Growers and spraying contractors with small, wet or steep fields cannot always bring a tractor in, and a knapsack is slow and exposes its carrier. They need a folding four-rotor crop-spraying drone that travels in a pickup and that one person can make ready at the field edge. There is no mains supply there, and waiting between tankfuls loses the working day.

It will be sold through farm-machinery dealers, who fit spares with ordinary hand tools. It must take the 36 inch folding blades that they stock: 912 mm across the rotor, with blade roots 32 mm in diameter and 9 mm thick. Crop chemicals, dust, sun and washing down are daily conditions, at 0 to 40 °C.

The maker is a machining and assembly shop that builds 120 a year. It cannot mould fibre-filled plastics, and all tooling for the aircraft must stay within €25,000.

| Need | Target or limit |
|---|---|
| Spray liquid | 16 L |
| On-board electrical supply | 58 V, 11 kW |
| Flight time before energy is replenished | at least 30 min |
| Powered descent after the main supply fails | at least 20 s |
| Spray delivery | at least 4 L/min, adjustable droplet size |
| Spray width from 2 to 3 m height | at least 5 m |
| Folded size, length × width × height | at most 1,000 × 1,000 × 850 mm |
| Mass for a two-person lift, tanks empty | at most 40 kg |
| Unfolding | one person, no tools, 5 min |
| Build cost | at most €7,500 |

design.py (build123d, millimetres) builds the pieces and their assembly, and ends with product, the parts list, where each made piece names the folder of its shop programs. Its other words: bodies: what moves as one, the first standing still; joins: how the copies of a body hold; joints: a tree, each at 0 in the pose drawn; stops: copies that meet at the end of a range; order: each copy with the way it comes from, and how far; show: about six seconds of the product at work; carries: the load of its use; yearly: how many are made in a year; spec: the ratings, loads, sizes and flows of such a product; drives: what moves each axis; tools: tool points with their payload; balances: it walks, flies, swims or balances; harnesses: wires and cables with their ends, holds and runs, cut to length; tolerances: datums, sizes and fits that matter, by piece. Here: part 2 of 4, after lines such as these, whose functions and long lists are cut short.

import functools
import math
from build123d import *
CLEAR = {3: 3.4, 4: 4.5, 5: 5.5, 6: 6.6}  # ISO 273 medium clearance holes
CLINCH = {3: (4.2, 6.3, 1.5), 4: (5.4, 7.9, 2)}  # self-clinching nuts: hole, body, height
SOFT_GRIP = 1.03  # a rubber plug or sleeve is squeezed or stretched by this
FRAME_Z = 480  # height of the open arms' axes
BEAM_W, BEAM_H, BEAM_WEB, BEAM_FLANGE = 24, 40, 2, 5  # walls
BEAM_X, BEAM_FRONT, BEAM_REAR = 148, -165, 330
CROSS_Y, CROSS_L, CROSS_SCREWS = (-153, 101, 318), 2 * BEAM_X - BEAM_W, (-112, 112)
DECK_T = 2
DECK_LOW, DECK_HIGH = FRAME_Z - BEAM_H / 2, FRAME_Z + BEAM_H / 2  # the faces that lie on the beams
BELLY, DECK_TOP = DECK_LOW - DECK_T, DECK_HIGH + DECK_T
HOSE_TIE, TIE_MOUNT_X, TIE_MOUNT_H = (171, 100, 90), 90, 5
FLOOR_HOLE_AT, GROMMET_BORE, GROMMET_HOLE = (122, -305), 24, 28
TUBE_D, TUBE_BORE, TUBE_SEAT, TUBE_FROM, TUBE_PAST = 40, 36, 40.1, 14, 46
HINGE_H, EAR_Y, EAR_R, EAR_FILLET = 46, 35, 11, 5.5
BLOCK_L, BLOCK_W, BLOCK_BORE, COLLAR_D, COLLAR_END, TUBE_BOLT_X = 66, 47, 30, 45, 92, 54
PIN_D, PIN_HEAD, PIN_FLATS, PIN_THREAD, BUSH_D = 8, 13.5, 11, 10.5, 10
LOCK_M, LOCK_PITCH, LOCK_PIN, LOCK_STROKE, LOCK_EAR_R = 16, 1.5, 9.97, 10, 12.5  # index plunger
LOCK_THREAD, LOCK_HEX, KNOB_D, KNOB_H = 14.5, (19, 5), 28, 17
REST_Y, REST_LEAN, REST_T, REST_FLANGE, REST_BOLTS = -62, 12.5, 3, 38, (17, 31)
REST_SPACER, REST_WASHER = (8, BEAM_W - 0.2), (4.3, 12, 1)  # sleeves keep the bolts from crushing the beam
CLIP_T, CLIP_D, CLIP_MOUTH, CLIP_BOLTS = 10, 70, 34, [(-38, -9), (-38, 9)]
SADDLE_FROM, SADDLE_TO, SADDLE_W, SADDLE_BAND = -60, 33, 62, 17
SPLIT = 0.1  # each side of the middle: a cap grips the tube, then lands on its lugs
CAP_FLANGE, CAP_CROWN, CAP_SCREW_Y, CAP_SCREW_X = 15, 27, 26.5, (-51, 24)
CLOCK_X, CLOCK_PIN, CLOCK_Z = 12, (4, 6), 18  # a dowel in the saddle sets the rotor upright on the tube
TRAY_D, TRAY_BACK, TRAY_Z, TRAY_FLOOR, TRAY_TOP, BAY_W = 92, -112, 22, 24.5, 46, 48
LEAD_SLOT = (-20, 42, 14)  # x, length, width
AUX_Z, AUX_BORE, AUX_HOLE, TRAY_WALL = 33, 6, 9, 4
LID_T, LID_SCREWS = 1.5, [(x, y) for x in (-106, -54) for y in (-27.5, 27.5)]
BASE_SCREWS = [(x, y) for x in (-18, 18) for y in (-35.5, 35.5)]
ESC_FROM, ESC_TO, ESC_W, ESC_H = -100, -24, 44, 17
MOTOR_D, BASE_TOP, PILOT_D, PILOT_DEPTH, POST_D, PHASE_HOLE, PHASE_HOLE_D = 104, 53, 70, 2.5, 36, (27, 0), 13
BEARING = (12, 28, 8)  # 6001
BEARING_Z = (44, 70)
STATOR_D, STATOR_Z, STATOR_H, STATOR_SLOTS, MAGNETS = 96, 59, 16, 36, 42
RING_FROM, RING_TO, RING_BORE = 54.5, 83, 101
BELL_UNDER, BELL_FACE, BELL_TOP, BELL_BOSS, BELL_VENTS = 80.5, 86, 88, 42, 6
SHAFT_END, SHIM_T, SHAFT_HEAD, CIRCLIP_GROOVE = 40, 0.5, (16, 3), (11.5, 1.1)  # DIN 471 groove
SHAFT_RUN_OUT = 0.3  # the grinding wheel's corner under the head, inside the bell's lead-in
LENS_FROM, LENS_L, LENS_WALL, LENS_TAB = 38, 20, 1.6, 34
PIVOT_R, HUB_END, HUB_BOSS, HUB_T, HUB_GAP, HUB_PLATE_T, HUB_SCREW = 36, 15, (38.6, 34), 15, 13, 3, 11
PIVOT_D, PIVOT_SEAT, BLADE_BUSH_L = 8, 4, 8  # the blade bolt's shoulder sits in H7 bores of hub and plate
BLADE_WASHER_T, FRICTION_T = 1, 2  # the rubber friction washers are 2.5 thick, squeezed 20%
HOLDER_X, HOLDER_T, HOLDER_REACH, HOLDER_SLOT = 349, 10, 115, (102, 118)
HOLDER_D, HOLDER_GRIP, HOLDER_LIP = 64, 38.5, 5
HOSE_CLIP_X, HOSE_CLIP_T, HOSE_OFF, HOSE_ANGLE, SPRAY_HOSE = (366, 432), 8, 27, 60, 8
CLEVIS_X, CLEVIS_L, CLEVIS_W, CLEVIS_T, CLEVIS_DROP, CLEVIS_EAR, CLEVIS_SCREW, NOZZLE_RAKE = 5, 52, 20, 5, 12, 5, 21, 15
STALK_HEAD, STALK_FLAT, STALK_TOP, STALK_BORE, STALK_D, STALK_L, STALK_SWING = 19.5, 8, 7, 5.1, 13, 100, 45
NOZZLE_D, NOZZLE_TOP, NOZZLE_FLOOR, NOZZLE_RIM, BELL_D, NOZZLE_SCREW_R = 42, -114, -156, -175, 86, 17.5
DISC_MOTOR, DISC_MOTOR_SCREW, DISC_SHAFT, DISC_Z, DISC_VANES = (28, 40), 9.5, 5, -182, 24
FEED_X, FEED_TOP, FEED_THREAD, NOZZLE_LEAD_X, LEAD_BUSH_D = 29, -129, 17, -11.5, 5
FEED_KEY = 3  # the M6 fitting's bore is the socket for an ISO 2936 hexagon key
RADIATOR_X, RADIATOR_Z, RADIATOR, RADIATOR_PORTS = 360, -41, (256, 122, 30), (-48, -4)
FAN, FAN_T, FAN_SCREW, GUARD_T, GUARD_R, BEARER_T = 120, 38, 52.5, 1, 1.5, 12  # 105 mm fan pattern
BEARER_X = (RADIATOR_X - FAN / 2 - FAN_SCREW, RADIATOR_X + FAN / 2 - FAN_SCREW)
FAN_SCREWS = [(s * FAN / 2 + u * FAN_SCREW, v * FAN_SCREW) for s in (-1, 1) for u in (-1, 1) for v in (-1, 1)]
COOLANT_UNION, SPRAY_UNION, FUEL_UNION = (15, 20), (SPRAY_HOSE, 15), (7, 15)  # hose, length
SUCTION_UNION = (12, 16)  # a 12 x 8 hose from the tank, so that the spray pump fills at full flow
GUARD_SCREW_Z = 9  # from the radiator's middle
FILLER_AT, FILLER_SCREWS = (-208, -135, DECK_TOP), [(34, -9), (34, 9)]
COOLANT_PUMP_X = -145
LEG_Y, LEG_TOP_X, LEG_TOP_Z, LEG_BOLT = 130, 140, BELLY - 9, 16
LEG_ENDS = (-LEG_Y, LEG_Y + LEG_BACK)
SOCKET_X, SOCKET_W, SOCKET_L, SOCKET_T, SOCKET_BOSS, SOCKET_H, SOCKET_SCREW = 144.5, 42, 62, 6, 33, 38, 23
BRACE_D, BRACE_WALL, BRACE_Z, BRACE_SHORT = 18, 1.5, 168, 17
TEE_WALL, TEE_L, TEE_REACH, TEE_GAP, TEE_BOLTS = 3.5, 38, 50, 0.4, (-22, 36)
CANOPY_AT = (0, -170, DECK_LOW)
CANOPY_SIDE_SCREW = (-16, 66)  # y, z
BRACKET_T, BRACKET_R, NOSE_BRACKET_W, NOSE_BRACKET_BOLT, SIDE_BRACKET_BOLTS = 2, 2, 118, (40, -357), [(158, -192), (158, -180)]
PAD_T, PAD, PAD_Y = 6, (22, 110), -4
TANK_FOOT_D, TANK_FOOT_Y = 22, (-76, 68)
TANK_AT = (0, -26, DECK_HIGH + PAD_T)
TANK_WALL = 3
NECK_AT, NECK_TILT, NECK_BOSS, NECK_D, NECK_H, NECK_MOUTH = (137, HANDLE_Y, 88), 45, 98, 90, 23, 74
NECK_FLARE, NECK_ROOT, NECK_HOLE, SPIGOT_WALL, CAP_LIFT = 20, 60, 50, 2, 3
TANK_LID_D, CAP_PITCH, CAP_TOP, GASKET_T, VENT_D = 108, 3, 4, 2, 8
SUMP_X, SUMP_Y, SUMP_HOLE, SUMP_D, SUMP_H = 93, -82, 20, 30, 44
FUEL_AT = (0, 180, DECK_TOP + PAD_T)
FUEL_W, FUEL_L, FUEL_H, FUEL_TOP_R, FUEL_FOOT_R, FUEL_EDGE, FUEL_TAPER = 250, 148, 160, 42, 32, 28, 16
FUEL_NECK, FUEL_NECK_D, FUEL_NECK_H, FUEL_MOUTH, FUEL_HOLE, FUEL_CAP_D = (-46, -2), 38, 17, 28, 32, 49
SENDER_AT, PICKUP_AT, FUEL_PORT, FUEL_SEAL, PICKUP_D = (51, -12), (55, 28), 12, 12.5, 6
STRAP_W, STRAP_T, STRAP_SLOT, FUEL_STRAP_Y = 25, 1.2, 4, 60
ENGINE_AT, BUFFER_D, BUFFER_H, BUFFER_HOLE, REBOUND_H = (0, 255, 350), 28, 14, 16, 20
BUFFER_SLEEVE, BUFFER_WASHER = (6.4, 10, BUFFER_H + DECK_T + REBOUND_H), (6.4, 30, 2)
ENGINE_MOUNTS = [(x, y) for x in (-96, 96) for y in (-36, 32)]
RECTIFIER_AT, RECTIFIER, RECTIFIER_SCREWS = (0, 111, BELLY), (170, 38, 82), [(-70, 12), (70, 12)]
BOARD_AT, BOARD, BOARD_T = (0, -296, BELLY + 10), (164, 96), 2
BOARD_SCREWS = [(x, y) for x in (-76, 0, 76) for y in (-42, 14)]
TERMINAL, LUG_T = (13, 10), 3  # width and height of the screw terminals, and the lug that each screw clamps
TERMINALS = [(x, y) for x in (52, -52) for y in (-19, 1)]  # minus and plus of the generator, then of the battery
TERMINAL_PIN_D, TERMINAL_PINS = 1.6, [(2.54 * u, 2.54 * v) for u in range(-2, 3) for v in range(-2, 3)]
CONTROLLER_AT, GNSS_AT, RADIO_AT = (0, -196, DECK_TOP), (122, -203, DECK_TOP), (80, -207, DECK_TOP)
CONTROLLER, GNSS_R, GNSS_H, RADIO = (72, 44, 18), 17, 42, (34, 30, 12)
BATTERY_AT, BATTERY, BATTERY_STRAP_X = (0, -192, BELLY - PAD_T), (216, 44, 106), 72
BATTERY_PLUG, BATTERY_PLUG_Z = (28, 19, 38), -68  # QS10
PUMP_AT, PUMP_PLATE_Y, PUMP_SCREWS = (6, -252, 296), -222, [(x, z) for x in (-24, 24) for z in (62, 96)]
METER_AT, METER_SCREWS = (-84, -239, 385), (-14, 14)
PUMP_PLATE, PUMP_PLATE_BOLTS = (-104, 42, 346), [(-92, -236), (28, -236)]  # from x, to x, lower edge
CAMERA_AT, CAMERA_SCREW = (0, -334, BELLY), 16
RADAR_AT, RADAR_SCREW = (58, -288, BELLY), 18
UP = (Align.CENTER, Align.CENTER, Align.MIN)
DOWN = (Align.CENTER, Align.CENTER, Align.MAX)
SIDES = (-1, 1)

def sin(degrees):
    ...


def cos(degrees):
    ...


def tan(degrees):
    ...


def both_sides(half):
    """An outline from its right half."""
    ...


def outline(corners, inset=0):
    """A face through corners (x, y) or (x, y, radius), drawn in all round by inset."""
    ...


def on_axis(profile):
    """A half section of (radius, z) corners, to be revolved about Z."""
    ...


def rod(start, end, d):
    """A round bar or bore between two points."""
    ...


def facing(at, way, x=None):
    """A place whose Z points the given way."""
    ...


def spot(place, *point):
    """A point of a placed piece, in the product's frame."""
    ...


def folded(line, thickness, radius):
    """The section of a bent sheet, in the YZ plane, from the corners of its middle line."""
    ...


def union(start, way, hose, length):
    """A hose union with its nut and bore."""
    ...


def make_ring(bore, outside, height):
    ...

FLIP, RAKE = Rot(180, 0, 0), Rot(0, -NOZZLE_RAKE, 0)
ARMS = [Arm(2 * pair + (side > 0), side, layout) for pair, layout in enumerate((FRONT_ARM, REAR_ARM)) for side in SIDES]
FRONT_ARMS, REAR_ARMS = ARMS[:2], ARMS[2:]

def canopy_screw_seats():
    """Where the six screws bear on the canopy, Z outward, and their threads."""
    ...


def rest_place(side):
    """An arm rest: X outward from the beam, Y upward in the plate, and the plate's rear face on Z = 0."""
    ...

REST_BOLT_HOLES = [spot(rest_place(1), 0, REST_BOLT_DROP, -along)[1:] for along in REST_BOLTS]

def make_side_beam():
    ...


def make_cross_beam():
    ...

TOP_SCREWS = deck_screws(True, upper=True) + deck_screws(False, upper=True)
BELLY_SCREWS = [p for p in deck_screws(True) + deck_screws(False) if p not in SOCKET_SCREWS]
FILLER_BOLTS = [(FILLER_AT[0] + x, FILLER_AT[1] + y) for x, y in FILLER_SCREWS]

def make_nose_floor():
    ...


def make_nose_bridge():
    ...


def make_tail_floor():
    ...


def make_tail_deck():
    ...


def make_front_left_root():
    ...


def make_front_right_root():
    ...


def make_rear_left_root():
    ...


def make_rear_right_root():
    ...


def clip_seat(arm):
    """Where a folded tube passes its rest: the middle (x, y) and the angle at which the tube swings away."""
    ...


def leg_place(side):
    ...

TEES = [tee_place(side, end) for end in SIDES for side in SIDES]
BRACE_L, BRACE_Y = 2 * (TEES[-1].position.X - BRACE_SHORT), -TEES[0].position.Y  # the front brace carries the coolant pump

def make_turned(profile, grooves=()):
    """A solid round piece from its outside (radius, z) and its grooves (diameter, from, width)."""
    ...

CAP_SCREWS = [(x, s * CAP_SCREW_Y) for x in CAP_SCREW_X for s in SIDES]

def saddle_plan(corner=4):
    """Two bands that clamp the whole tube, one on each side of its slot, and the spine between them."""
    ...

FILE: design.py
def bay_plan():
    """The room for the speed controller and the leads."""
    half = [(TRAY_D / 2 - 3.5, 11, 12), (31, 30.5, 8), (13, 30.5, 3), (10, 42, 5.5), (-10, 42, 5.5), (-13, 30.5, 3), (-28, 30.5, 8), (-36, BAY_W / 2, 8), (TRAY_BACK + TRAY_WALL, BAY_W / 2, 6)]
    return outline([*half, *((x, -y, r) for x, y, r in reversed(half))])


def make_motor_mount():
    slot_x, slot_l, slot_w = LEAD_SLOT
    with BuildPart() as mount:
        with BuildSketch(Plane.XY.offset(TRAY_Z)) as plan:
            Circle(TRAY_D / 2)
            add(outline([(0, -SADDLE_W / 2), (0, SADDLE_W / 2), (TRAY_BACK, SADDLE_W / 2, 4), (TRAY_BACK, -SADDLE_W / 2, 4)]))
            fillet([v for v in plan.vertices() if -TRAY_D / 2 < v.X < 0], 12)
        extrude(amount=TRAY_TOP - TRAY_Z)
        extrude(Pos(0, 0, SPLIT) * saddle_plan(), TRAY_Z - SPLIT)
        add(rod((TRAY_BACK, 0, 0), (TRAY_D, 0, 0), TUBE_D), mode=Mode.SUBTRACT)
        with BuildSketch(Plane.XY.offset(TRAY_FLOOR)):
            add(bay_plan())
        extrude(amount=TRAY_TOP, mode=Mode.SUBTRACT)
        with Locations((0, 0, TRAY_TOP)):
            Hole(PILOT_D / 2 + 0.05, PILOT_DEPTH)  # locates the motor
        with BuildSketch(Plane((slot_x, 0, 0))):
            SlotOverall(slot_l, slot_w)
        extrude(amount=TRAY_FLOOR, mode=Mode.SUBTRACT)
        with Locations(*BASE_SCREWS):
            Hole(CLEAR[4] / 2)
        with Locations((CLOCK_X, 0)):
            Hole(CLOCK_PIN[0] / 2)
        with Locations(*[(x, y, SPLIT) for x, y in CAP_SCREWS]):
            Cylinder(4 / 2, 13, align=UP, mode=Mode.SUBTRACT)
        with Locations(*[(x, y, TRAY_TOP) for x, y in LID_SCREWS]):
            Hole(3 / 2, 10)
        add(rod((TRAY_BACK, 0, AUX_Z), (ESC_FROM, 0, AUX_Z), AUX_HOLE), mode=Mode.SUBTRACT)
    return mount.part


def make_mount_lid():
    with BuildPart() as lid:
        with BuildSketch():
            add(outline([(-38, -SADDLE_W / 2), (-38, SADDLE_W / 2), (TRAY_BACK, SADDLE_W / 2, 4), (TRAY_BACK, -SADDLE_W / 2, 4)]))
            Circle(TRAY_D / 2 + 2, mode=Mode.SUBTRACT)
            with Locations(*LID_SCREWS):
                Circle(CLEAR[3] / 2, mode=Mode.SUBTRACT)
        extrude(amount=LID_T)
    return lid.part


def cap_section():
    """The extrusion that closes every clamp on an arm tube."""
    with BuildSketch() as section:
        add(outline(both_sides([(SADDLE_W / 2, -SPLIT, 0.5), (SADDLE_W / 2, -CAP_FLANGE, 1), (22, -CAP_FLANGE, 1.6), (18, -21, 12), (10, -CAP_CROWN, 3)])))
        Circle(TUBE_D / 2, mode=Mode.SUBTRACT)
    return section.face()


def make_mount_cap():
    with BuildPart() as cap:
        extrude(Plane.YZ.offset(SADDLE_FROM) * cap_section(), SADDLE_TO - SADDLE_FROM, dir=(1, 0, 0))
        extrude(saddle_plan(corner=0), -2 * CAP_CROWN, mode=Mode.INTERSECT)
        with Locations(*CAP_SCREWS):
            Hole(CLEAR[4] / 2)
        with Locations(*[(CLEVIS_X + s * CLEVIS_SCREW, 0) for s in SIDES]):
            Hole(4 / 2)
    return cap.part


def make_bearer_cap():
    with BuildPart() as cap:
        extrude(Plane.YZ * cap_section(), BEARER_T / 2, both=True)
        with Locations((0, -CAP_SCREW_Y), (0, CAP_SCREW_Y)):
            Hole(CLEAR[4] / 2)
    return cap.part


BEARER_FOOT = RADIATOR_Z + RADIATOR[2] / 2


def make_radiator_bearer():
    half = [(FAN / 2, BEARER_FOOT, 1), (FAN / 2, BEARER_FOOT + 6, 1), (38, BEARER_FOOT + 6, 6), (SADDLE_W / 2, -SPLIT, 1)]
    with BuildPart() as bearer:
        with BuildSketch(Plane.YZ):
            add(outline(both_sides(half)))
            Circle(TUBE_D / 2, mode=Mode.SUBTRACT)
        extrude(amount=BEARER_T / 2, both=True)
        with Locations((0, -FAN_SCREW), (0, FAN_SCREW)):
            Hole(CLEAR[4] / 2)
        with Locations((0, -CAP_SCREW_Y, -SPLIT), (0, CAP_SCREW_Y, -SPLIT)):
            Hole(4 / 2, 13)
    return bearer.part


GUARD_Y = RADIATOR[1] / 2 + 3
GUARD_LINE = [(-GUARD_Y, FAN_T + RADIATOR[2] + 2), (-GUARD_Y, -GUARD_T / 2), (GUARD_Y, -GUARD_T / 2), (GUARD_Y, FAN_T + RADIATOR[2] + 2)]


def make_fan_guard():
    with BuildSketch() as grille:
        for r in (56, 46, 36, 26):
            Circle(r)
            Circle(r - 7.5, mode=Mode.SUBTRACT)
        for turn in (45, -45):
            Rectangle(FAN, 5, rotation=turn, mode=Mode.SUBTRACT)
    with BuildPart() as guard:
        extrude(folded(GUARD_LINE, GUARD_T, GUARD_R), RADIATOR[0] / 2, both=True)
        for s in SIDES:
            extrude(Pos(s * FAN / 2, 0) * grille.sketch, 2 * GUARD_T, both=True, mode=Mode.SUBTRACT)
        with Locations(*FAN_SCREWS):
            Cylinder(CLEAR[4] / 2, 4 * GUARD_T, mode=Mode.SUBTRACT)
        with Locations(facing((0, 0, FAN_T + RADIATOR[2] / 2 + GUARD_SCREW_Z), (0, 1, 0))):
            Hole(CLEAR[4] / 2)
    return guard.part


HOSE_EYE = (HOSE_OFF * sin(HOSE_ANGLE), -HOSE_OFF * cos(HOSE_ANGLE))


def make_blade_holder():
    """Jaws snap on the tube, and a loop takes both blades. Both open uphill, so the blades lean into the loop's closed end; it pulls off downhill for flight."""
    low, high = HOLDER_SLOT
    end, mouth = -HOLDER_REACH, CLIP_MOUTH / 2
    lip = [(8, high, 4), (15, high - HOLDER_LIP, 2), (24, high + 1, 2), (20, high + 7, 4)]
    loop = [(22, low - 6, 4), (12, low, 6), (end, low, 3.5), (end, high, 3.5), *lip, (end - 7, high + 7, 10), (end - 7, low - 8, 10), (-4, low - 16, 12)]
    with BuildPart() as holder:
        with BuildSketch() as plan:
            Circle(HOLDER_D / 2)
            add(outline([(16, 0), *loop, (-24, 0)]))
            fillet([v for v in plan.vertices() if 1 < v.Y < HOLDER_D / 2], 4)
            Circle(HOLDER_GRIP / 2, mode=Mode.SUBTRACT)
            add(outline([(0, -mouth), (14, -mouth), (34, -mouth - 14), (34, mouth + 14), (14, mouth), (0, mouth)]), mode=Mode.SUBTRACT)
        extrude(amount=HOLDER_T / 2, both=True)
    return holder.part


def make_hose_clip():
    with BuildPart() as clip:
        with BuildSketch():
            Circle(TUBE_D / 2 + 4)
            with Locations(HOSE_EYE):
                Circle(SPRAY_HOSE / 2 + 4)
                Circle(SPRAY_HOSE / 2, mode=Mode.SUBTRACT)
            Circle(TUBE_D / 2 - 0.5, mode=Mode.SUBTRACT)
        extrude(amount=HOSE_CLIP_T)
    return clip.part


# Motor, at its height above the tube's axis, and propeller, each piece from its lower face

POST_TOP = BEARING_Z[1] + BEARING[2]
BASE_LOWER = [(PILOT_D / 2 - 0.5, BEARING_Z[0]), (PILOT_D / 2, BEARING_Z[0] + 0.5), (PILOT_D / 2, TRAY_TOP), (TRAY_D / 2, TRAY_TOP), (MOTOR_D / 2 - 2.5, BASE_TOP - 3), (MOTOR_D / 2 - 2.5, BASE_TOP)]
BASE_UPPER = [(POST_D / 2 - 0.5, POST_TOP), (POST_D / 2 - 0.02, POST_TOP - 1), (POST_D / 2 - 0.02, STATOR_Z), (POST_D / 2 + 2, STATOR_Z), (POST_D / 2 + 2, BASE_TOP)]


def bearing_seat(mouth, way):
    """A seat for a 6001 bearing from its mouth inward: lead-in, N7 bore, shoulder."""
    r = BEARING[1] / 2 - 0.008
    return [(r + 0.4, mouth), (r, mouth + way * 0.6), (r, mouth + way * BEARING[2]), (r - 2, mouth + way * BEARING[2])]


def make_motor_base():
    with BuildPart() as base:
        revolve(on_axis([*BASE_LOWER, *BASE_UPPER[::-1], *bearing_seat(POST_TOP, -1), *bearing_seat(BEARING_Z[0], 1)[::-1]]), Axis.Z)
        with Locations(*BASE_SCREWS):
            Hole(4 / 2)
        with Locations(PHASE_HOLE):
            Hole(PHASE_HOLE_D / 2)
    return base.part


JOURNAL_D = BEARING[0] - 0.02  # f6: it slides through both bearings, and retaining compound holds it
SHAFT_PROFILE = [  # hardened and ground, as forward flight bends it to and fro at every turn
    (5.5, SHAFT_END),
    (JOURNAL_D / 2, SHAFT_END + 0.8),
    (JOURNAL_D / 2, POST_TOP),
    (6.02, POST_TOP + 0.5),
    (6.02, BELL_TOP - SHAFT_RUN_OUT),
    (6.02 + SHAFT_RUN_OUT, BELL_TOP),
    (SHAFT_HEAD[0] / 2 - 0.05, BELL_TOP),
    (SHAFT_HEAD[0] / 2 - 0.05, BELL_TOP + SHAFT_HEAD[1]),
]
SHAFT_GROOVE = (CIRCLIP_GROOVE[0], BEARING_Z[0] - SHIM_T - CIRCLIP_GROOVE[1], CIRCLIP_GROOVE[1])


def make_motor_shaft():
    return make_turned(SHAFT_PROFILE, [SHAFT_GROOVE])


BELL_LOWER = [(8.3, POST_TOP), (8.3, BELL_UNDER), (RING_BORE / 2 - 0.4, BELL_UNDER), (RING_BORE / 2 - 0.02, BELL_UNDER + 0.5), (RING_BORE / 2 - 0.02, RING_TO), (MOTOR_D / 2, RING_TO)]
BELL_UPPER = [(BELL_BOSS / 2, BELL_TOP), (BELL_BOSS / 2, BELL_FACE), (MOTOR_D / 2 - 5, BELL_FACE), (MOTOR_D / 2, RING_TO + 1)]
BELL_LEAD_IN = [(BEARING[0] / 2 + 0.5, BELL_TOP), (BEARING[0] / 2, BELL_TOP - 0.5)]
HUB_SCREWS = [(u * HUB_SCREW, v * HUB_SCREW) for u in SIDES for v in SIDES]


def bell_vents():
    return PolarLocations(0, BELL_VENTS) * outline([(26, -9, 3.5), (41, -17, 3.5), (44, 0, 30), (41, 17, 3.5), (26, 9, 3.5)])


def make_motor_bell():
    with BuildPart() as bell:
        revolve(on_axis([(BEARING[0] / 2, POST_TOP), *BELL_LOWER, *BELL_UPPER[::-1], *BELL_LEAD_IN]), Axis.Z)
        with BuildSketch(Plane.XY.offset(BELL_UNDER)):
            add(bell_vents())
        extrude(amount=BELL_FACE - BELL_UNDER, mode=Mode.SUBTRACT)
        with Locations(*HUB_SCREWS):
            Hole(4 / 2)
    return bell.part


def hub_plan():
    with BuildSketch() as plan:
        add(outline(both_sides([(HUB_BOSS[0] / 2, -HUB_BOSS[1] / 2, 10), (PIVOT_R + HUB_END, -HUB_END, 12), (PIVOT_R + HUB_END, HUB_END, 12), (HUB_BOSS[0] / 2, HUB_BOSS[1] / 2, 10)])))
        with Locations(*HUB_SCREWS):
            Circle(CLEAR[4] / 2, mode=Mode.SUBTRACT)
    return plan.sketch


def make_propeller_hub():
    with BuildPart() as hub:
        extrude(hub_plan(), HUB_T)
        with BuildSketch(Plane.XY.offset(HUB_T)):
            RectangleRounded(*HUB_BOSS, 3)  # its corners stop the blades
            with Locations(*HUB_SCREWS):
                Circle(CLEAR[4] / 2, mode=Mode.SUBTRACT)
        extrude(amount=HUB_GAP)
        Hole(SHAFT_HEAD[0] / 2)
        with Locations((-PIVOT_R, 0, HUB_T), (PIVOT_R, 0, HUB_T)):
            CounterBoreHole(6 / 2, PIVOT_D / 2, PIVOT_SEAT)
    return hub.part


def make_hub_plate():
    with BuildPart() as plate:
        extrude(hub_plan(), HUB_PLATE_T)
        Hole(12 / 2)
        with Locations((-PIVOT_R, 0), (PIVOT_R, 0)):
            Hole(PIVOT_D / 2)
    return plate.part


def lens_body(inset):
    """The lamp lens as a solid; drawn in by the wall it is the mould's core."""
    r = TUBE_D / 2 + 0.3 + LENS_WALL - inset
    with BuildPart() as body:
        revolve(on_axis([(0, 0), (r, 0), (r - LENS_L * tan(1), LENS_L - 2 - inset, 5 - inset), (9, LENS_L - inset), (0, LENS_L - inset)]), Axis.Z)
    return body.part


def make_lamp_lens():
    with BuildPart() as lens:
        add(lens_body(0))
        extrude(outline(both_sides([(9, -LENS_TAB, 4), (14, -10)])), 2)
        add(lens_body(LENS_WALL), mode=Mode.SUBTRACT)
    return lens.part


# Nozzle

CLEVIS_SLOT = (-STALK_FLAT / 2, STALK_FLAT / 2 + FRICTION_T)
CLEVIS_BACK, CLEVIS_FRONT = CLEVIS_SLOT[0] - CLEVIS_EAR, CLEVIS_SLOT[1] + CLEVIS_EAR


def make_stalk_clevis():
    roots = [((x - CLEVIS_DROP * sin(NOZZLE_RAKE)) / cos(NOZZLE_RAKE), CLEVIS_DROP, 3.2) for x in (CLEVIS_BACK, CLEVIS_FRONT)]
    tips = [(*spot(RAKE, x, 0, -STALK_TOP)[::2], 1) for x in (CLEVIS_BACK, CLEVIS_FRONT)]
    foot = both_sides([(CLEVIS_L / 2, CLEVIS_DROP, 1), (CLEVIS_L / 2, CLEVIS_DROP + CLEVIS_T)])
    with BuildPart() as clevis:
        extrude(Plane.XZ * outline([*foot, roots[0], *tips, roots[1]]), CLEVIS_W / 2, both=True)
        with Locations(RAKE * Pos(FRICTION_T / 2, 0, STALK_TOP)):
            Box(STALK_FLAT + FRICTION_T, CLEVIS_W, 3 * STALK_TOP, align=DOWN, mode=Mode.SUBTRACT)
        for x, d in ((CLEVIS_BACK, STALK_BORE), (CLEVIS_FRONT, 5)):
            add(RAKE * rod((0, 0, 0), (x, 0, 0), d), mode=Mode.SUBTRACT)
        with Locations((-CLEVIS_SCREW, 0), (CLEVIS_SCREW, 0)):
            Hole(CLEAR[4] / 2)
    return clevis.part


STALK_PROFILE = [(3.2, -STALK_L - 12), (4, -STALK_L - 11.2), (4, -STALK_L), (STALK_D / 2, -STALK_L), (STALK_D / 2, -44), (STALK_HEAD / 2, -34), (STALK_HEAD / 2, STALK_TOP)]
STALK_RELIEF, STALK_CHEEK = (6.2, -STALK_L - 2, 2), -14


def make_nozzle_stalk():
    """Two facets on its head meet the clevis's floor: raked 15° from the rotor axis, and swung out for folding."""
    knee = (-STALK_TOP * tan(STALK_SWING / 2), STALK_TOP)
    far = (knee[0] - 20 * cos(STALK_SWING), STALK_TOP - 20 * sin(STALK_SWING))
    with BuildPart() as stalk:
        add(make_turned(STALK_PROFILE, [STALK_RELIEF]))
        with Locations(*[(s * (STALK_FLAT + STALK_HEAD) / 2, 0, STALK_CHEEK) for s in SIDES]):
            Box(STALK_HEAD, 2 * STALK_HEAD, 30, align=UP, mode=Mode.SUBTRACT)
        extrude(Plane.YZ * outline([(1, STALK_TOP), (*knee, STALK_TOP), far, (far[0], 20), (1, 20)]), STALK_HEAD, both=True, mode=Mode.SUBTRACT)
        add(rod((-STALK_HEAD, 0, 0), (STALK_HEAD, 0, 0), STALK_BORE), mode=Mode.SUBTRACT)
    return stalk.part


NOZZLE_CAP_PROFILE = [(STALK_D / 2 + 0.5, -STALK_L), (7.5, -STALK_L - 1), (7.5, NOZZLE_TOP + 4), (NOZZLE_D / 2 - 3, NOZZLE_TOP + 4), (NOZZLE_D / 2, NOZZLE_TOP + 1), (NOZZLE_D / 2, NOZZLE_FLOOR)]
NOZZLE_WELL = [(DISC_MOTOR[0] / 2 + 0.55, NOZZLE_FLOOR), (DISC_MOTOR[0] / 2 + 0.05, NOZZLE_FLOOR + 0.5), (DISC_MOTOR[0] / 2 + 0.05, NOZZLE_TOP)]
NOZZLE_FINS = [(32, NOZZLE_TOP - 5 - 6 * k, 4) for k in range(5)]  # diameter, from and width of the grooves between them
NOZZLE_SCREWS = [(NOZZLE_SCREW_R * cos(a), NOZZLE_SCREW_R * sin(a)) for a in (45, 135, 225, 315)]


def make_nozzle_cap():
    """A finned cup over the disc motor, which lies in it in heat-conducting paste; the rotor's wash cools it."""
    with BuildPart() as cap:
        add(make_turned(NOZZLE_CAP_PROFILE, NOZZLE_FINS))
        add(make_turned(NOZZLE_WELL), mode=Mode.SUBTRACT)
        with BuildSketch(Plane.XY.offset(NOZZLE_TOP)):
            Circle(8 / 2)
            with Locations((NOZZLE_LEAD_X, 0)):
                Circle(LEAD_BUSH_D / 2)
        extrude(amount=-STALK_L - NOZZLE_TOP, mode=Mode.SUBTRACT)
        with Locations(*[(x, y, NOZZLE_FLOOR) for x, y in NOZZLE_SCREWS]):
            Cylinder(3 / 2, 9, align=UP, mode=Mode.SUBTRACT)
    return cap.part


def make_nozzle_shell():
    r, rim, collar = NOZZLE_D / 2 + 0.15, BELL_D / 2, NOZZLE_FLOOR + 10
    outside = [(4, collar), (r + 2, collar), (r + 2, collar - 3, 6), (rim, NOZZLE_RIM + 8, 6), (rim, NOZZLE_RIM)]
    inside = [(rim - 2, NOZZLE_RIM), (rim - 2, NOZZLE_RIM + 7, 4), (30, NOZZLE_FLOOR - 3), (4, NOZZLE_FLOOR - 3)]
    with BuildPart() as shell:
        revolve(on_axis(outside + inside), Axis.Z)
        with BuildSketch(Plane((FEED_X - 4, 0, NOZZLE_FLOOR - 2))):
            SlotOverall(20, 12)
        extrude(amount=FEED_TOP - NOZZLE_FLOOR + 2)
        add(rod((0, 0, NOZZLE_FLOOR), (0, 0, NOZZLE_TOP), 2 * r), mode=Mode.SUBTRACT)  # centres the cap
        add(rod((FEED_X, 0, FEED_TOP), (FEED_X, 0, NOZZLE_FLOOR + 4), 5.1), mode=Mode.SUBTRACT)  # the fitting forms its own M6 thread
        add(rod((FEED_X, 0, NOZZLE_FLOOR + 6), (21, 0, NOZZLE_FLOOR - 7), 3), mode=Mode.SUBTRACT)  # aims at the disc's well
        with Locations(*[(x, y, NOZZLE_FLOOR) for x, y in [*NOZZLE_SCREWS, (0, -DISC_MOTOR_SCREW), (0, DISC_MOTOR_SCREW)]]):
            Cylinder(CLEAR[3] / 2, 8, mode=Mode.SUBTRACT)
    return shell.part


DISC_SEAT, DISC_FLAT = DISC_Z + 4, 2


def make_spray_disc():
    rim = BELL_D / 2 - 1
    with BuildPart() as disc:
        revolve(on_axis([(CLEAR[3] / 2, DISC_Z), (18, DISC_Z), (rim, DISC_Z + 2), (rim, DISC_Z + 3.2), (18, DISC_Z + 2), (8, DISC_Z + 2), (5.5, DISC_Z + 15), (CLEAR[3] / 2, DISC_Z + 15)]), Axis.Z)
        with BuildSketch(Plane.XY.offset(DISC_Z + 2)):
            with PolarLocations(rim - 10.5, DISC_VANES):
                Rectangle(19, 1.2)
        extrude(amount=3.5)
        with BuildSketch(Plane.XY.offset(DISC_SEAT)):
            Circle(DISC_SHAFT / 2 + 0.1)
            with Locations((DISC_FLAT + 0.1, 0)):
                Rectangle(5, 10, align=(Align.MIN, Align.CENTER), mode=Mode.SUBTRACT)
        extrude(amount=15, mode=Mode.SUBTRACT)
    return disc.part


def make_distribution_board():
    with BuildPart() as board:
        with BuildSketch():
            RectangleRounded(*BOARD, 4)
            with Locations(*BOARD_SCREWS):
                Circle(3.2 / 2, mode=Mode.SUBTRACT)
            with Locations(*TERMINALS), Locations(*TERMINAL_PINS):
                Circle(TERMINAL_PIN_D / 2, mode=Mode.SUBTRACT)
        extrude(amount=BOARD_T)
    return board.part


# Standard parts

HEADS = {  # head diameter, head height, key
    "ISO4762": {3: (5.5, 3, 2.5), 4: (7, 4, 3), 5: (8.5, 5, 4), 6: (10, 6, 5)},
    "ISO7380": {3: (5.7, 1.65, 2), 4: (7.6, 2.2, 2.5), 5: (9.5, 2.75, 3), 6: (10.5, 3.3, 4)},
}
LOCKNUTS = {4: (7, 3.2, 5), 5: (8, 4.7, 6.2), 6: (10, 5.2, 7)}  # ISO 10511: flats, hexagon, height


@functools.cache
def make_screw(standard, d, length):
    head, height, key = HEADS[standard][d]
    crown = [(head / 2, 0.9 * height), (0.45 * head, height)] if standard == "ISO4762" else [(head / 2, 0.2 * height), (0.41 * head, 0.68 * height), (0.29 * head, height)]
    with BuildPart() as screw:
        add(make_turned([(0.38 * d, -length), (d / 2, 0.12 * d - length), (d / 2, 0), (head / 2, 0), *crown]))
        with BuildSketch(Plane.XY.offset(height)):
            RegularPolygon(key / 2, 6, major_radius=False)
        extrude(amount=-0.55 * height, mode=Mode.SUBTRACT)
    return screw.part


@functools.cache
def make_locknut(d):
    flats, hexagon, height = LOCKNUTS[d]
    with BuildPart() as nut:
        with BuildSketch():
            RegularPolygon(flats / 2, 6, major_radius=False)
        extrude(amount=hexagon)
        Cylinder(0.46 * flats, height, align=UP)
        Hole(d / 2)
    return nut.part


def make_clinch_nut(d):
    hole, body, height = CLINCH[d]
    with BuildPart() as nut:
        add(make_turned([(hole / 2, -0.9), (hole / 2, 0), (body / 2, 0), (body / 2, height)]))
        Hole(d / 2)
    return nut.part


def make_blade_bolt():
    top, r = PIVOT_SEAT + HUB_GAP + HUB_PLATE_T, PIVOT_D / 2 - 0.015  # ISO 7379, 8 f9 x 20, M6
    with BuildPart() as bolt:
        add(make_turned([(2.4, -11), (3, -10.4), (3, 0), (r, 0), (r, top), (6.5, top), (6.5, top + 5), (6, top + 5.5)], [(4.6, -2.6, 2.6)]))
        with BuildSketch(Plane.XY.offset(top + 5.5)):
            RegularPolygon(2, 6, major_radius=False)
        extrude(amount=-3.3, mode=Mode.SUBTRACT)
    return bolt.part


def make_circlip():
    inner = CIRCLIP_GROOVE[0] / 2
    with BuildPart() as ring:
        with BuildSketch():
            with Locations((0, 0.4)):
                Circle(inner + 1.4)
            with Locations((-3.3, -6.4), (3.3, -6.4)):
                Circle(1.8)
                Circle(0.8, mode=Mode.SUBTRACT)
            Circle(inner, mode=Mode.SUBTRACT)
            Rectangle(3.3, 12, align=(Align.CENTER, Align.MAX), mode=Mode.SUBTRACT)
        extrude(amount=1)
    return ring.part


def make_lock_body():
    """The index plunger's threaded body, from the face that it is tightened on."""
    flats, height = LOCK_HEX
    with BuildPart() as body:
        with BuildSketch():
            RegularPolygon(flats / 2, 6, major_radius=False)
        extrude(amount=-height)
        add(make_turned([(LOCK_M / 2, 0), (LOCK_M / 2, LOCK_THREAD - 1), (LOCK_M / 2 - 1, LOCK_THREAD)]))
        Hole(BUSH_D / 2)
    return body.part


def make_lock_pin():
    """The plunger's captive pin with its knob; the spring in the body keeps it out, in the tongue of the open arm."""
    tip, top, r = LOCK_THREAD + LOCK_STROKE, -LOCK_HEX[1], KNOB_D / 2
    knob = [(r - 3, top), (r - 4, top - 8, 4), (r, top - 11, 2), (r, top - KNOB_H, 3)]
    return make_turned([(LOCK_PIN / 2 - 1, tip), (LOCK_PIN / 2, tip - 1), (LOCK_PIN / 2, top), *knob])


def make_hose_clamp():
    """A worm-drive clamp, round the end of a coolant union."""
    r, length = COOLANT_UNION[0] / 2 + 1.5, COOLANT_UNION[1]
    with BuildPart() as clamp:
        add(Pos(0, 0, length - 9) * make_ring(2 * r, 2 * r + 1.4, 8))
        with Locations((r + 3.3, 0, length - 5)):
            Box(6, 11, 8)
        with BuildSketch(Plane((r + 3.3, 0, length - 5), z_dir=(0, 1, 0))):
            RegularPolygon(2.5, 6, major_radius=False)
        extrude(amount=10)
    return clamp.part


P_CLIP_T, P_CLIP_REACH = 1.5, 19


def make_p_clip():
    r = BRACE_D / 2
    with BuildPart() as clip:
        with BuildSketch(Plane.YZ):
            Circle(r + P_CLIP_T)
            with Locations((0, -r - P_CLIP_T)):
                Rectangle(P_CLIP_REACH + 6, 2 * P_CLIP_T, align=Align.MIN)
            Circle(r, mode=Mode.SUBTRACT)
        extrude(amount=6, both=True)
        with Locations((0, P_CLIP_REACH)):
            Hole(CLEAR[5] / 2)
    return clip.part


def make_grommet(sheet, bore=GROMMET_BORE, hole=GROMMET_HOLE):
    lip = hole / 2 + 2
    with BuildPart() as grommet:
        revolve(on_axis([(bore / 2, -1), (bore / 2 + 1, -2), (lip - 1, -2), (lip, 0), (hole / 2, 0), (hole / 2, sheet), (lip, sheet), (lip - 1, sheet + 2), (bore / 2 + 1, sheet + 2), (bore / 2, sheet + 1)]), Axis.Z)
    return grommet.part


def make_tie_mount():
    with BuildPart() as mount:
        Box(25, 25, 2, align=UP)
        Box(14, 9, TIE_MOUNT_H, align=UP)
        with Locations((0, 0, 2)):
            Box(6, 9, 1.8, align=UP, mode=Mode.SUBTRACT)
    return mount.part


def make_strap(loop):
    """A closed turn of webbing round the outline loop, given in Y and Z."""
    with BuildPart() as strap:
        with BuildSketch(Plane.YZ):
            add(outline(loop, -STRAP_T))
            add(outline(loop), mode=Mode.SUBTRACT)
        extrude(amount=STRAP_W / 2, both=True)
    return strap.part


def make_fuel_strap():
    with BuildPart() as strap:
        add(make_strap(both_sides([(FUEL_STRAP_Y, -PAD_T - DECK_T, 0.1), (FUEL_STRAP_Y, -PAD_T, 2), (FUEL_L / 2, 21, FUEL_EDGE), (FUEL_L / 2, FUEL_H, FUEL_EDGE)])))
        with BuildSketch(Plane(Pos(0, FUEL_EDGE - FUEL_L / 2, FUEL_H - FUEL_EDGE) * Rot(40, 0, 0) * Pos(0, 0, FUEL_EDGE + 0.3))):
            RectangleRounded(STRAP_W + 11, 16, 3)  # the buckle
        extrude(amount=5)
    return strap.part


def make_battery_strap():
    return make_strap(both_sides([(BATTERY[1] / 2, -BATTERY[2], 4), (BATTERY[1] / 2, PAD_T + DECK_T, 0.1)]))


# Bought units


def make_case(length, width, height, radius=3):
    """A box with rounded edges that stands on Z = 0."""
    with BuildPart() as case:
        Box(length, width, height, align=UP)
        fillet(case.edges(), radius)
    return case.part


def make_stator():
    with BuildPart() as stator:
        with BuildSketch(Plane.XY.offset(STATOR_Z)):
            Circle(36)
            with PolarLocations(STATOR_D / 2 - 6.6, STATOR_SLOTS):
                Rectangle(13, 4)
            with PolarLocations(PHASE_HOLE[0], 6, start_angle=30):
                Circle(5, mode=Mode.SUBTRACT)
            Circle(POST_D / 2, mode=Mode.SUBTRACT)
        extrude(amount=STATOR_H)
        with BuildSketch(Plane.XY.offset(STATOR_Z - 3)):
            with PolarLocations(STATOR_D / 2 - 6.5, STATOR_SLOTS):
                Rectangle(9, 5.8)  # the coils
        extrude(amount=STATOR_H + 6)
    return stator.part


def make_magnet_ring():
    with BuildPart() as ring:
        add(Pos(0, 0, RING_FROM) * make_ring(RING_BORE, MOTOR_D, RING_TO - RING_FROM))
        with BuildSketch(Plane.XY.offset(STATOR_Z - 1)):
            with PolarLocations(STATOR_D / 2 + 1.7, MAGNETS):
                Rectangle(2.4, 5.6)
        extrude(amount=STATOR_H + 2)
    return ring.part


def make_lamp():
    with BuildPart() as lamp:
        Cylinder(TUBE_BORE / 2 - 0.05, 6, align=DOWN)
        Cylinder(TUBE_D / 2 - 1, 2, align=UP)
        with PolarLocations(12, 6):
            Cylinder(2.5, 4, align=UP)
    return lamp.part


def make_disc_motor():
    with BuildPart() as motor:
        Cylinder(DISC_MOTOR[0] / 2, DISC_MOTOR[1], align=UP)
        Cylinder(DISC_SHAFT / 2 + 0.02, DISC_MOTOR[1] - 4, align=UP, mode=Mode.SUBTRACT)
        with Locations((0, -DISC_MOTOR_SCREW), (0, DISC_MOTOR_SCREW)):
            Cylinder(3 / 2, 7, align=UP, mode=Mode.SUBTRACT)
    return motor.part


def make_disc_shaft():
    tip = DISC_SEAT - NOZZLE_FLOOR
    with BuildPart() as shaft:
        add(rod((0, 0, tip), (0, 0, DISC_MOTOR[1] - 4.1), DISC_SHAFT))
        with Locations((DISC_FLAT + 2, 0, tip)):
            Box(4, 8, 13, align=UP, mode=Mode.SUBTRACT)
        add(rod((0, 0, tip), (0, 0, tip + 8), 3), mode=Mode.SUBTRACT)
    return shaft.part


def make_lead_bush():
    with BuildPart() as bush:
        add(make_turned([(LEAD_BUSH_D / 2 * SOFT_GRIP, -4), (LEAD_BUSH_D / 2 * SOFT_GRIP, 0), (4, 0), (4, 2)]))
        Hole(3.8 / 2)
    return bush.part


def make_nozzle_fitting():
    with BuildPart() as fitting:
        add(make_turned([(3, -FEED_THREAD), (3, 0), (6.5, 0), (6.5, SPRAY_UNION[1] - 3), (5.5, SPRAY_UNION[1] - 3), (5.5, SPRAY_UNION[1])]))
        with BuildSketch():
            RegularPolygon(FEED_KEY / 2, 6, major_radius=False)
        extrude(amount=FEED_THREAD, both=True, mode=Mode.SUBTRACT)
    return fitting.part


def make_radiator():
    length, width, thick = RADIATOR
    with BuildPart() as radiator:
        add(Pos(0, 0, -thick / 2) * make_case(length, width, thick, 2))
        with GridLocations(0, 8, 1, 12):
            Box(length - 36, 4.5, thick, mode=Mode.SUBTRACT)  # air ways between the flat tubes
        for s in SIDES:
            with Locations(*[(x, y, s * thick / 2) for x, y in FAN_SCREWS]):
                Cylinder(4 / 2, 18, mode=Mode.SUBTRACT)
            for z in (-GUARD_SCREW_Z, GUARD_SCREW_Z):  # bosses for the guard, either way up
                add(rod((0, s * (width / 2 - 5), z), (0, s * (GUARD_Y - GUARD_T / 2), z), 7.5))
                add(rod((0, s * (GUARD_Y - 10), z), (0, s * GUARD_Y, z), 4), mode=Mode.SUBTRACT)
        for y in RADIATOR_PORTS:
            add(union((-length / 2, y, 0), (-1, 0, 0), *COOLANT_UNION))
    return radiator.part


def make_fan():
    with BuildPart() as fan:
        with BuildSketch():
            RectangleRounded(FAN - 0.5, FAN - 0.5, 6)
            Circle(57, mode=Mode.SUBTRACT)
            with GridLocations(2 * FAN_SCREW, 2 * FAN_SCREW, 2, 2):
                Circle(CLEAR[4] / 2, mode=Mode.SUBTRACT)
        extrude(amount=FAN_T)
        with BuildSketch():
            Circle(22)
            Rectangle(FAN, 5, rotation=45)
            Rectangle(FAN, 5, rotation=-45)
        extrude(amount=4)
        Cylinder(15, 28, align=UP)
    return fan.part


def make_fan_wheel():
    with BuildPart() as wheel:
        add(rod((0, 0, 5), (0, 0, FAN_T - 2), 44))
        for k in range(7):
            with Locations(Rot(0, 0, k * 360 / 7) * Pos(35, 0, 20) * Rot(50, 0, 0)):
                Box(38, 32, 1.6)
        Cylinder(15.05, 28.1, align=UP, mode=Mode.SUBTRACT)
    return wheel.part


FILLER_PORTS = [((0, 0, -46), (0, 0, -1)), ((0, -14, -31), (0, -0.8, -0.6))]


def make_filler():
    with BuildPart() as filler:
        add(make_turned([(16, -46), (19, -43), (19, 22), (16, 25), (16, 30), (19, 30), (19, 33)]))
        with BuildSketch(Plane((24, 0, 0))):
            RectangleRounded(34, 30, 4)
        extrude(amount=3)
        with Locations(*FILLER_SCREWS):
            Hole(CLEAR[4] / 2)
        with Locations((0, 0, 33)):
            Hole(13, 76)
        for port in FILLER_PORTS:
            add(union(*port, *COOLANT_UNION))
    return filler.part


def make_pressure_cap():
    with BuildPart() as cap:
        revolve(on_axis([(0, 33), (19.2, 33), (19.2, 30), (17, 30), (17, 28.5), (22, 28.5), (22, 40), (19, 42), (9, 42), (7, 44), (0, 44)]), Axis.Z)
        with BuildSketch(Plane.XY.offset(38)):
            SlotOverall(60, 16, rotation=55)
        extrude(amount=2)
    return cap.part


COOLANT_PUMP_AT = (COOLANT_PUMP_X, -BRACE_Y + BRACE_D / 2 + P_CLIP_T + 27, BRACE_Z - P_CLIP_REACH)
COOLANT_PUMP_PORTS, COOLANT_PUMP_SCREW = [((-4, -9, 14), (0, 0, 1)), ((6, 11, 14), (0, 0, 1))], 14


def make_coolant_pump():
    with BuildPart() as pump:
        add(make_turned([(20, -72), (23, -69), (23, -16), (27, -14), (27, 10), (23, 14)]))
        with Locations((0, -17, 0)):
            Box(44, 20, 20)
        for s in SIDES:
            add(rod((s * COOLANT_PUMP_SCREW, -27, 0), (s * COOLANT_PUMP_SCREW, -17, 0), 5), mode=Mode.SUBTRACT)
        for port in COOLANT_PUMP_PORTS:
            add(union(*port, *COOLANT_UNION))
    return pump.part


ENGINE_TOP = BELLY - REBOUND_H - ENGINE_AT[2]
ENGINE_PORTS = [((-96, -28, -21), (0, -0.8, -0.6)), ((96, -36, 0), (0, -1, 0))]
GENERATOR_FACE, GENERATOR_R, FUEL_INLET = -100, 72, (0, 92, 18)

GENERATOR = Pos(ENGINE_AT) * Pos(0, GENERATOR_FACE + 28, 0)


def make_engine():
    with BuildPart() as engine:
        add(Pos(0, 0, -46) * make_case(96, 96, 92, 16))  # crankcase
        add(Rot(90, 0, 0) * make_turned([(38, 40), (38, 50), (GENERATOR_R, 52), (GENERATOR_R, -GENERATOR_FACE - 6), (66, -GENERATOR_FACE)]))  # generator
        with BuildSketch(Plane.XZ.offset(-GENERATOR_FACE)):
            with PolarLocations(50, 10):
                Circle(9)
        extrude(amount=-8, mode=Mode.SUBTRACT)
        add(Rot(-90, 0, 0) * make_turned([(26, 40), (26, 62), (19, 66), (19, 104), (36, 106), (36, 134), (30, 140)]))  # throttle body and air filter
        add(union(FUEL_INLET, (0, 0, 1), *FUEL_UNION))
        for s in SIDES:
            add(Rot(0, s * 90, 0) * make_turned([(30, 40), (30, 58), (38, 62), (38, 116), (32, 124), (10, 124), (10, 146), (7, 149)]))  # water jacket and plug cap
            add(rod((s * 84, 0, -30), (s * 84, 0, -62), 26))
            add(Pos(s * 84, 0, -78) * Rot(-90, 0, 0) * make_turned([(22, -50), (29, -43), (29, 86), (9, 96), (9, 132)]))  # silencer
            with Locations((s * ENGINE_MOUNTS[-1][0], -2, ENGINE_TOP)):
                Box(26, 96, 20, align=DOWN)
                Box(12, 40, ENGINE_TOP - 25, align=DOWN)
        with Locations(*[(x, y, ENGINE_TOP) for x, y in ENGINE_MOUNTS]):
            Hole(6 / 2, 20)
        for port in ENGINE_PORTS:
            add(union(*port, *COOLANT_UNION))
    return engine.part


def make_buffer():
    """The upper half of an engine mount: it stands on the tail floor, in compression, and its spigot lines the hole."""
    with BuildPart() as buffer:
        add(make_turned([(BUFFER_HOLE / 2, -DECK_T), (BUFFER_HOLE / 2, 0), (BUFFER_D / 2, 0), (BUFFER_D / 2 - 2, BUFFER_H)]))
        Hole(BUFFER_SLEEVE[1] / 2)
    return buffer.part


RECTIFIER_PORTS = [((-RECTIFIER[0] / 2, -8, -68), (-1, 0, 0)), ((-70, -6, -RECTIFIER[2]), (0, 0, -1))]
CLEAT_Y, CLEAT_DROP = -10, 48


def make_rectifier():
    """The coolant passes through its cold plate; a cleat under its terminals takes the generator's leads."""
    length, width, height = RECTIFIER
    with BuildPart() as rectifier:
        add(Pos(0, 0, -height) * make_case(length, width, height))
        with Locations((0, CLEAT_Y - 1.5, -height)):
            Box(14, 3, CLEAT_DROP + 8, align=DOWN)
        with Locations(*RECTIFIER_SCREWS):
            Hole(5 / 2, 11)
        for port in RECTIFIER_PORTS:
            add(union(*port, *COOLANT_UNION))
    return rectifier.part


def make_terminal():
    width, height = TERMINAL
    with BuildPart() as terminal:
        Box(width, width, height, align=UP)
        Hole(6 / 2)
    return terminal.part


def make_satellite_receiver():
    return make_turned([(GNSS_R, 0), (GNSS_R, 12, 1), (GNSS_R - 3, 14), (GNSS_R - 4, GNSS_H, 5)])


PUMP_BACK = PUMP_PLATE_Y - PUMP_AT[1]
PUMP_PORTS = [((s * 32, -4, 70), (s, 0, 0)) for s in SIDES]


def make_spray_pump():
    with BuildPart() as pump:
        add(make_turned([(23, 0), (26, 3), (26, 56)]))
        add(Pos(0, 0, 54) * make_case(64, 2 * PUMP_BACK, 50, 4))
        for x, z in PUMP_SCREWS:
            add(rod((x, PUMP_BACK, z), (x, PUMP_BACK - 10, z), 4), mode=Mode.SUBTRACT)
            add(rod((x, -PUMP_BACK, z), (x, -PUMP_BACK - 2, z), 7))
        for port, size in zip(PUMP_PORTS, (SPRAY_UNION, SUCTION_UNION)):
            add(union(*port, *size))
    return pump.part


def make_flow_meter():
    back = PUMP_PLATE_Y - METER_AT[1]
    with BuildPart() as meter:
        add(Pos(0, 0, -21) * make_case(32, 2 * back, 42))
        add(union((0, 0, -21), (0, 0, -1), *SPRAY_UNION))
        add(rod((0, 0, 20), (0, 0, 38), 12))
        for s in SIDES:
            add(union((s * 4, 0, 32), (s, 0, 0), *SPRAY_UNION))
        for z in METER_SCREWS:
            add(rod((0, back, z), (0, back - 10, z), 4), mode=Mode.SUBTRACT)
    return meter.part


SUMP_PORT, SUMP_PORT_D = (0, 2 - SUMP_D / 2, -14), 7


def make_sump(outlet):
    with BuildPart() as sump:
        add(make_turned([(SUMP_D / 2 - 2, -SUMP_H), (SUMP_D / 2, 2 - SUMP_H), (SUMP_D / 2, 0), (SUMP_HOLE / 2 - 0.05, 0), (SUMP_HOLE / 2 - 0.05, TANK_WALL)]))
        add(rod((0, 0, TANK_WALL), (0, 0, 4 - SUMP_H), 15), mode=Mode.SUBTRACT)
        if outlet:
            add(union(SUMP_PORT, (0, -1, 0), *SUCTION_UNION))
            add(rod((0, 0, SUMP_PORT[2]), (0, -SUMP_D / 2 - 1, SUMP_PORT[2]), SUMP_PORT_D), mode=Mode.SUBTRACT)
    return sump.part


def make_vent_valve():
    r = VENT_D / 2 * SOFT_GRIP
    return make_turned([(r - 1, -CAP_TOP - 3), (r + 0.8, -CAP_TOP), (r, -CAP_TOP), (r, 0), (10, 0), (9.5, 2), (6, 3.5)])


def make_strainer():
    r, rim, seat = NECK_HOLE / 2 - SPIGOT_WALL - 0.5, NECK_MOUTH / 2 - 0.2, TANK_WALL
    with BuildPart() as strainer:
        revolve(on_axis([(0, -45), (r - 4, -45), (r, seat), (rim, seat, 0.6), (rim, NECK_H + 1), (rim - 1, NECK_H + 1), (rim - 1, seat + 1), (r - 1, seat + 1), (r - 5, -44), (0, -44)]), Axis.Z)
        with Locations((0, 0, -22)):
            with PolarLocations(r, 8):
                Box(16, 10, 34, mode=Mode.SUBTRACT)  # mesh windows
    return strainer.part


def make_fuel_sender():
    return make_turned([(4, 10 - FUEL_H), (4, -8), (FUEL_SEAL / 2, -6), (FUEL_SEAL / 2, 0), (13, 0), (12, 4), (6, 9)])


PICKUP_PORT = ((-2.4, 3.2, 11), (-0.6, 0.8, 0))


def make_pickup_bush():
    with BuildPart() as bush:
        add(make_turned([(5, -8), (FUEL_SEAL / 2, -6), (FUEL_SEAL / 2, 0), (9, 0), (9, 2)]))
        Hole(PICKUP_D / 2 / SOFT_GRIP)
    return bush.part


def make_fuel_pickup():
    with BuildPart() as pickup:
        add(make_turned([(PICKUP_D / 2, 8 - FUEL_H), (PICKUP_D / 2, 2), (9, 2), (9, 4), (5, 4), (5, 22)]))
        add(Pos(0, 0, 26) * Rot(90, 0, 0) * make_turned([(8, -10), (8, 4), (11, 4), (11, 12), (6, 12), (6, 15)]))  # the breather
        add(union(*PICKUP_PORT, *FUEL_UNION))
    return pickup.part


CAMERA_FACE = Pos(0, -14, -40) * Rot(105, 0, 0)


def make_camera():
    with BuildPart() as camera:
        Box(46, 16, 8, align=DOWN)
        Box(22, 12, 32, align=DOWN)
        with BuildSketch(Plane(CAMERA_FACE)):
            SlotOverall(104, 30)
        extrude(amount=-26)
        with Locations((-CAMERA_SCREW, 0), (CAMERA_SCREW, 0)):
            Hole(3 / 2, 8)
    return camera.part


def make_camera_glass():
    return make_turned([(8, 0), (8, 1.5), (5, 3)])


def make_radar():
    with BuildPart() as radar:
        add(Pos(0, 0, -18) * make_case(54, 54, 18))
        with Locations((0, -RADAR_SCREW), (0, RADAR_SCREW)):
            Hole(3 / 2, 8)
    return radar.part


def make_flight_controller():
    with BuildPart() as controller:
        add(make_case(*CONTROLLER, 2))
        extrude(Pos(0, 0, 17.5) * outline([(0, -10), (7, 6), (0, 2), (-7, 6)]), 1, mode=Mode.SUBTRACT)  # points forward
    return controller.part


# Places of the copies that come in numbers

# Screws without a nylon-insert nut go in with threadlocker, as do the blade bolts and the stalks; beside plastics it is a dry patch.
SCREWS = {  # standard, thread, length
    "Deck screw": ("ISO7380", 5, 10),
    "Belly screw": ("ISO7380", 5, 10),
    "Socket screw": ("ISO4762", 5, 16),
    "Leg bolt": ("ISO4762", 4, 40),
    "Tee bolt": ("ISO4762", 4, 16),
    "Brace bolt": ("ISO4762", 4, 35),
    "Rest bolt": ("ISO4762", 4, 35),
    "Clip bolt": ("ISO7380", 4, 20),
    "Bracket bolt": ("ISO7380", 4, 12),
    "Canopy screw": ("ISO7380", 4, 8),
    "Small canopy screw": ("ISO7380", 3, 8),
    "Tube bolt": ("ISO4762", 5, 55),
    "Cap screw": ("ISO4762", 4, 25),
    "Motor screw": ("ISO4762", 4, 30),
    "Lid screw": ("ISO7380", 3, 8),
    "Hub screw": ("ISO4762", 4, 40),
    "Bearer cap screw": ("ISO4762", 4, 25),
    "Bearer screw": ("ISO4762", 4, 12),
    "Fan screw": ("ISO4762", 4, 45),
    "Guard screw": ("ISO4762", 4, 8),
    "Clevis screw": ("ISO4762", 4, 10),
    "Stalk bolt": ("ISO4762", 5, 20),
    "Nozzle screw": ("ISO7380", 3, 10),
    "Disc motor screw": ("ISO7380", 3, 8),
    "Disc screw": ("ISO7380", 3, 10),
    "Buffer screw": ("ISO4762", 6, 50),
    "Rectifier screw": ("ISO7380", 5, 10),
    "Pump clip screw": ("ISO7380", 5, 10),
    "Pump screw": ("ISO7380", 4, 10),
    "Sensor screw": ("ISO7380", 3, 8),
    "Board screw": ("ISO7380", 3, 8),
    "Terminal screw": ("ISO7380", 6, 10),
    "Tank bolt": ("ISO4762", 5, 50),
}


def screws(name, places):
    return [place * make_screw(*SCREWS[name]) for place in places]


def copies(piece, places):
    return [place * piece for place in places]


def bolted(place, grip):
    """The places of a bolt's head and of its nut."""
    return place, place * Pos(0, 0, -grip) * FLIP


def heads(bolts):
    return [head for head, _ in bolts]


def nuts(d, bolts):
    return [nut * make_locknut(d) for _, nut in bolts]


def clamps_on(at, ports, drivers):
    """The places of the hose clamps on a unit's ports; each screw's head faces the way that its driver comes from."""
    return [Pos(at) * facing(foot, out, Vector(driver).cross(Vector(out))) for (foot, out), driver in zip(ports, drivers)]


CANOPY, TANK, FUEL = Pos(CANOPY_AT), Pos(TANK_AT), Pos(FUEL_AT)
TANK_FEET = [Pos(s * BEAM_X, y, DECK_HIGH) for s in SIDES for y in TANK_FOOT_Y]
FUEL_NECK_AT = FUEL * Pos(*FUEL_NECK, FUEL_H)
SOCKETS = [Pos(s * SOCKET_X, y, BELLY) * Rot(0, 0, 90 - 90 * s) for s in SIDES for y in LEG_ENDS]
BRACES = [Pos(-tee.position.X, 0, 0) * tee for tee in TEES[::2]]
CLIPS = [rest_place(arm.side) * Pos(0, 0, arm.side * (REST_T + CLIP_T / 2)) * clip_seat(arm) for arm in ARMS]
CANOPY_SEATS = {d: [CANOPY * seat for seat, thread in canopy_screw_seats() if thread == d] for d in (3, 4)}
SIDE_BRACKETS = [CANOPY * Pos(0, CANOPY_SIDE_SCREW[0], 0) * Rot(0, 0, -90 * s) for s in SIDES]
PUMP_CLIPS = [Pos(COOLANT_PUMP_X + s * COOLANT_PUMP_SCREW, -BRACE_Y, BRACE_Z) * facing((0, 0, 0), (0, -1, 0), (-1, 0, 0)) for s in SIDES]
PIVOTS = [pivot * Pos(0, 0, BELL_TOP + HUB_T) for arm in ARMS for pivot in arm.pivots]
BEARERS = [arm.tube * Pos(x, 0, 0) for arm in FRONT_ARMS for x in BEARER_X]
FANS = [arm.guard * Pos(s * FAN / 2, 0, 0) for arm in FRONT_ARMS for s in SIDES]
TUBE_END = facing((0, 0, 0), (1, 0, 0), (0, 1, 0))
GUARD_SEATS = [arm.radiator * facing((0, s * (GUARD_Y + GUARD_T / 2), GUARD_SCREW_Z), (0, s, 0)) for arm in FRONT_ARMS for s in SIDES]
HOSE_CLAMPS = [arm.radiator * facing((-RADIATOR[0] / 2, arm.hand * y, 0), (-1, 0, 0), (0, 0, -1)) for arm in FRONT_ARMS for y in RADIATOR_PORTS]
HOSE_CLAMPS += [Pos(COOLANT_PUMP_AT) * facing(*port, (s, 0, 0)) for s, port in zip(SIDES, COOLANT_PUMP_PORTS)]
HOSE_CLAMPS += clamps_on(FILLER_AT, FILLER_PORTS, [(-1, 0, 0), (-1, 0, 0)])
HOSE_CLAMPS += clamps_on(RECTIFIER_AT, RECTIFIER_PORTS, [(0, 0, -1), (0, 1, 0)])
HOSE_CLAMPS += clamps_on(ENGINE_AT, ENGINE_PORTS, [(-1, 0, 0), (1, 0, 0)])
TERMINAL_FEET = [Pos(BOARD_AT) * Pos(x, y, BOARD_T) for x, y in TERMINALS]
RECEIVERS = [Pos(at) for at in both_sides([GNSS_AT])[::-1]]
BATTERY_SOCKET = Pos(BATTERY_AT) * facing((-BATTERY[0] / 2, 0, BATTERY_PLUG_Z), (-1, 0, 0), (0, 0, 1))

LEG_BOLTS = [bolted(leg_place(s) * facing((0, y + e * SOCKET_BOSS / 2, -LEG_BOLT), (0, e, 0)), SOCKET_BOSS) for s in SIDES for e, y in zip(SIDES, LEG_ENDS)]
TEE_FLANGE_BOLTS = [bolted(tee * Pos(TEE_BOLTS[0], 0, TEE_WALL + TEE_GAP), 2 * (TEE_WALL + TEE_GAP)) for tee in TEES]
BRACE_BOLTS = [bolted(tee * Pos(TEE_BOLTS[1], 0, BRACE_D / 2 + TEE_WALL + 0.5), BRACE_D + 2 * TEE_WALL + 1) for tee in TEES]
BEAM_BOLTS = [bolted(facing((s * (BEAM_X + BEAM_W / 2 + REST_T), y, z), (s, 0, 0)), REST_T + BEAM_W + REST_WASHER[2]) for s in SIDES for y, z in REST_BOLT_HOLES]
JAW_BOLTS = [bolted(clip * Pos(bolt) * facing((0, 0, arm.side * CLIP_T / 2), (0, 0, arm.side)), CLIP_T + REST_T) for arm, clip in zip(ARMS, CLIPS) for bolt in CLIP_BOLTS]
BRACKET_BOLTS = [
    *(bolted(Pos(x, y, DECK_LOW + BRACKET_T), DECK_T + BRACKET_T) for x, y in both_sides([NOSE_BRACKET_BOLT])),
    *(bolted(Pos(x, y, DECK_LOW), DECK_T + BRACKET_T) for x, y in PUMP_PLATE_BOLTS),
    *(bolted(Pos(x, y, DECK_TOP + BRACKET_T), DECK_T + BRACKET_T) for x, y in both_sides(SIDE_BRACKET_BOLTS)),
    *(bolted(Pos(x, y, DECK_TOP + 3), DECK_T + 3) for x, y in FILLER_BOLTS),
]
TUBE_BOLTS = [bolted(arm.block * Pos(TUBE_BOLT_X, 0, HINGE_H / 2), HINGE_H) for arm in ARMS]

if __name__ == "__main__":
    assembly = Compound(children=[
        *copies(make_side_beam(), [Pos(s * BEAM_X, 0, FRAME_Z) for s in SIDES]),  # Side beam
        *copies(make_cross_beam(), [Pos(0, y, FRAME_Z) * Rot(0, 0, 90) for y in CROSS_Y]),  # Cross beam
        Pos(0, 0, BELLY) * make_nose_floor(),  # Nose floor-1
        Pos(0, 0, DECK_HIGH) * make_nose_bridge(),  # Nose bridge-1
        Pos(0, 0, BELLY) * make_tail_floor(),  # Tail floor-1
        Pos(0, 0, DECK_HIGH) * make_tail_deck(),  # Tail deck-1
        ARMS[0].root * make_front_left_root(),  # Front left root-1
        ARMS[1].root * make_front_right_root(),  # Front right root-1
        ARMS[2].root * make_rear_left_root(),  # Rear left root-1
        ARMS[3].root * make_rear_right_root(),  # Rear right root-1
        *screws("Deck screw", [Pos(x, y, DECK_TOP) for x, y in TOP_SCREWS]),  # Deck screw
        *screws("Belly screw", [Pos(x, y, BELLY) * FLIP for x, y in BELLY_SCREWS]),  # Belly screw
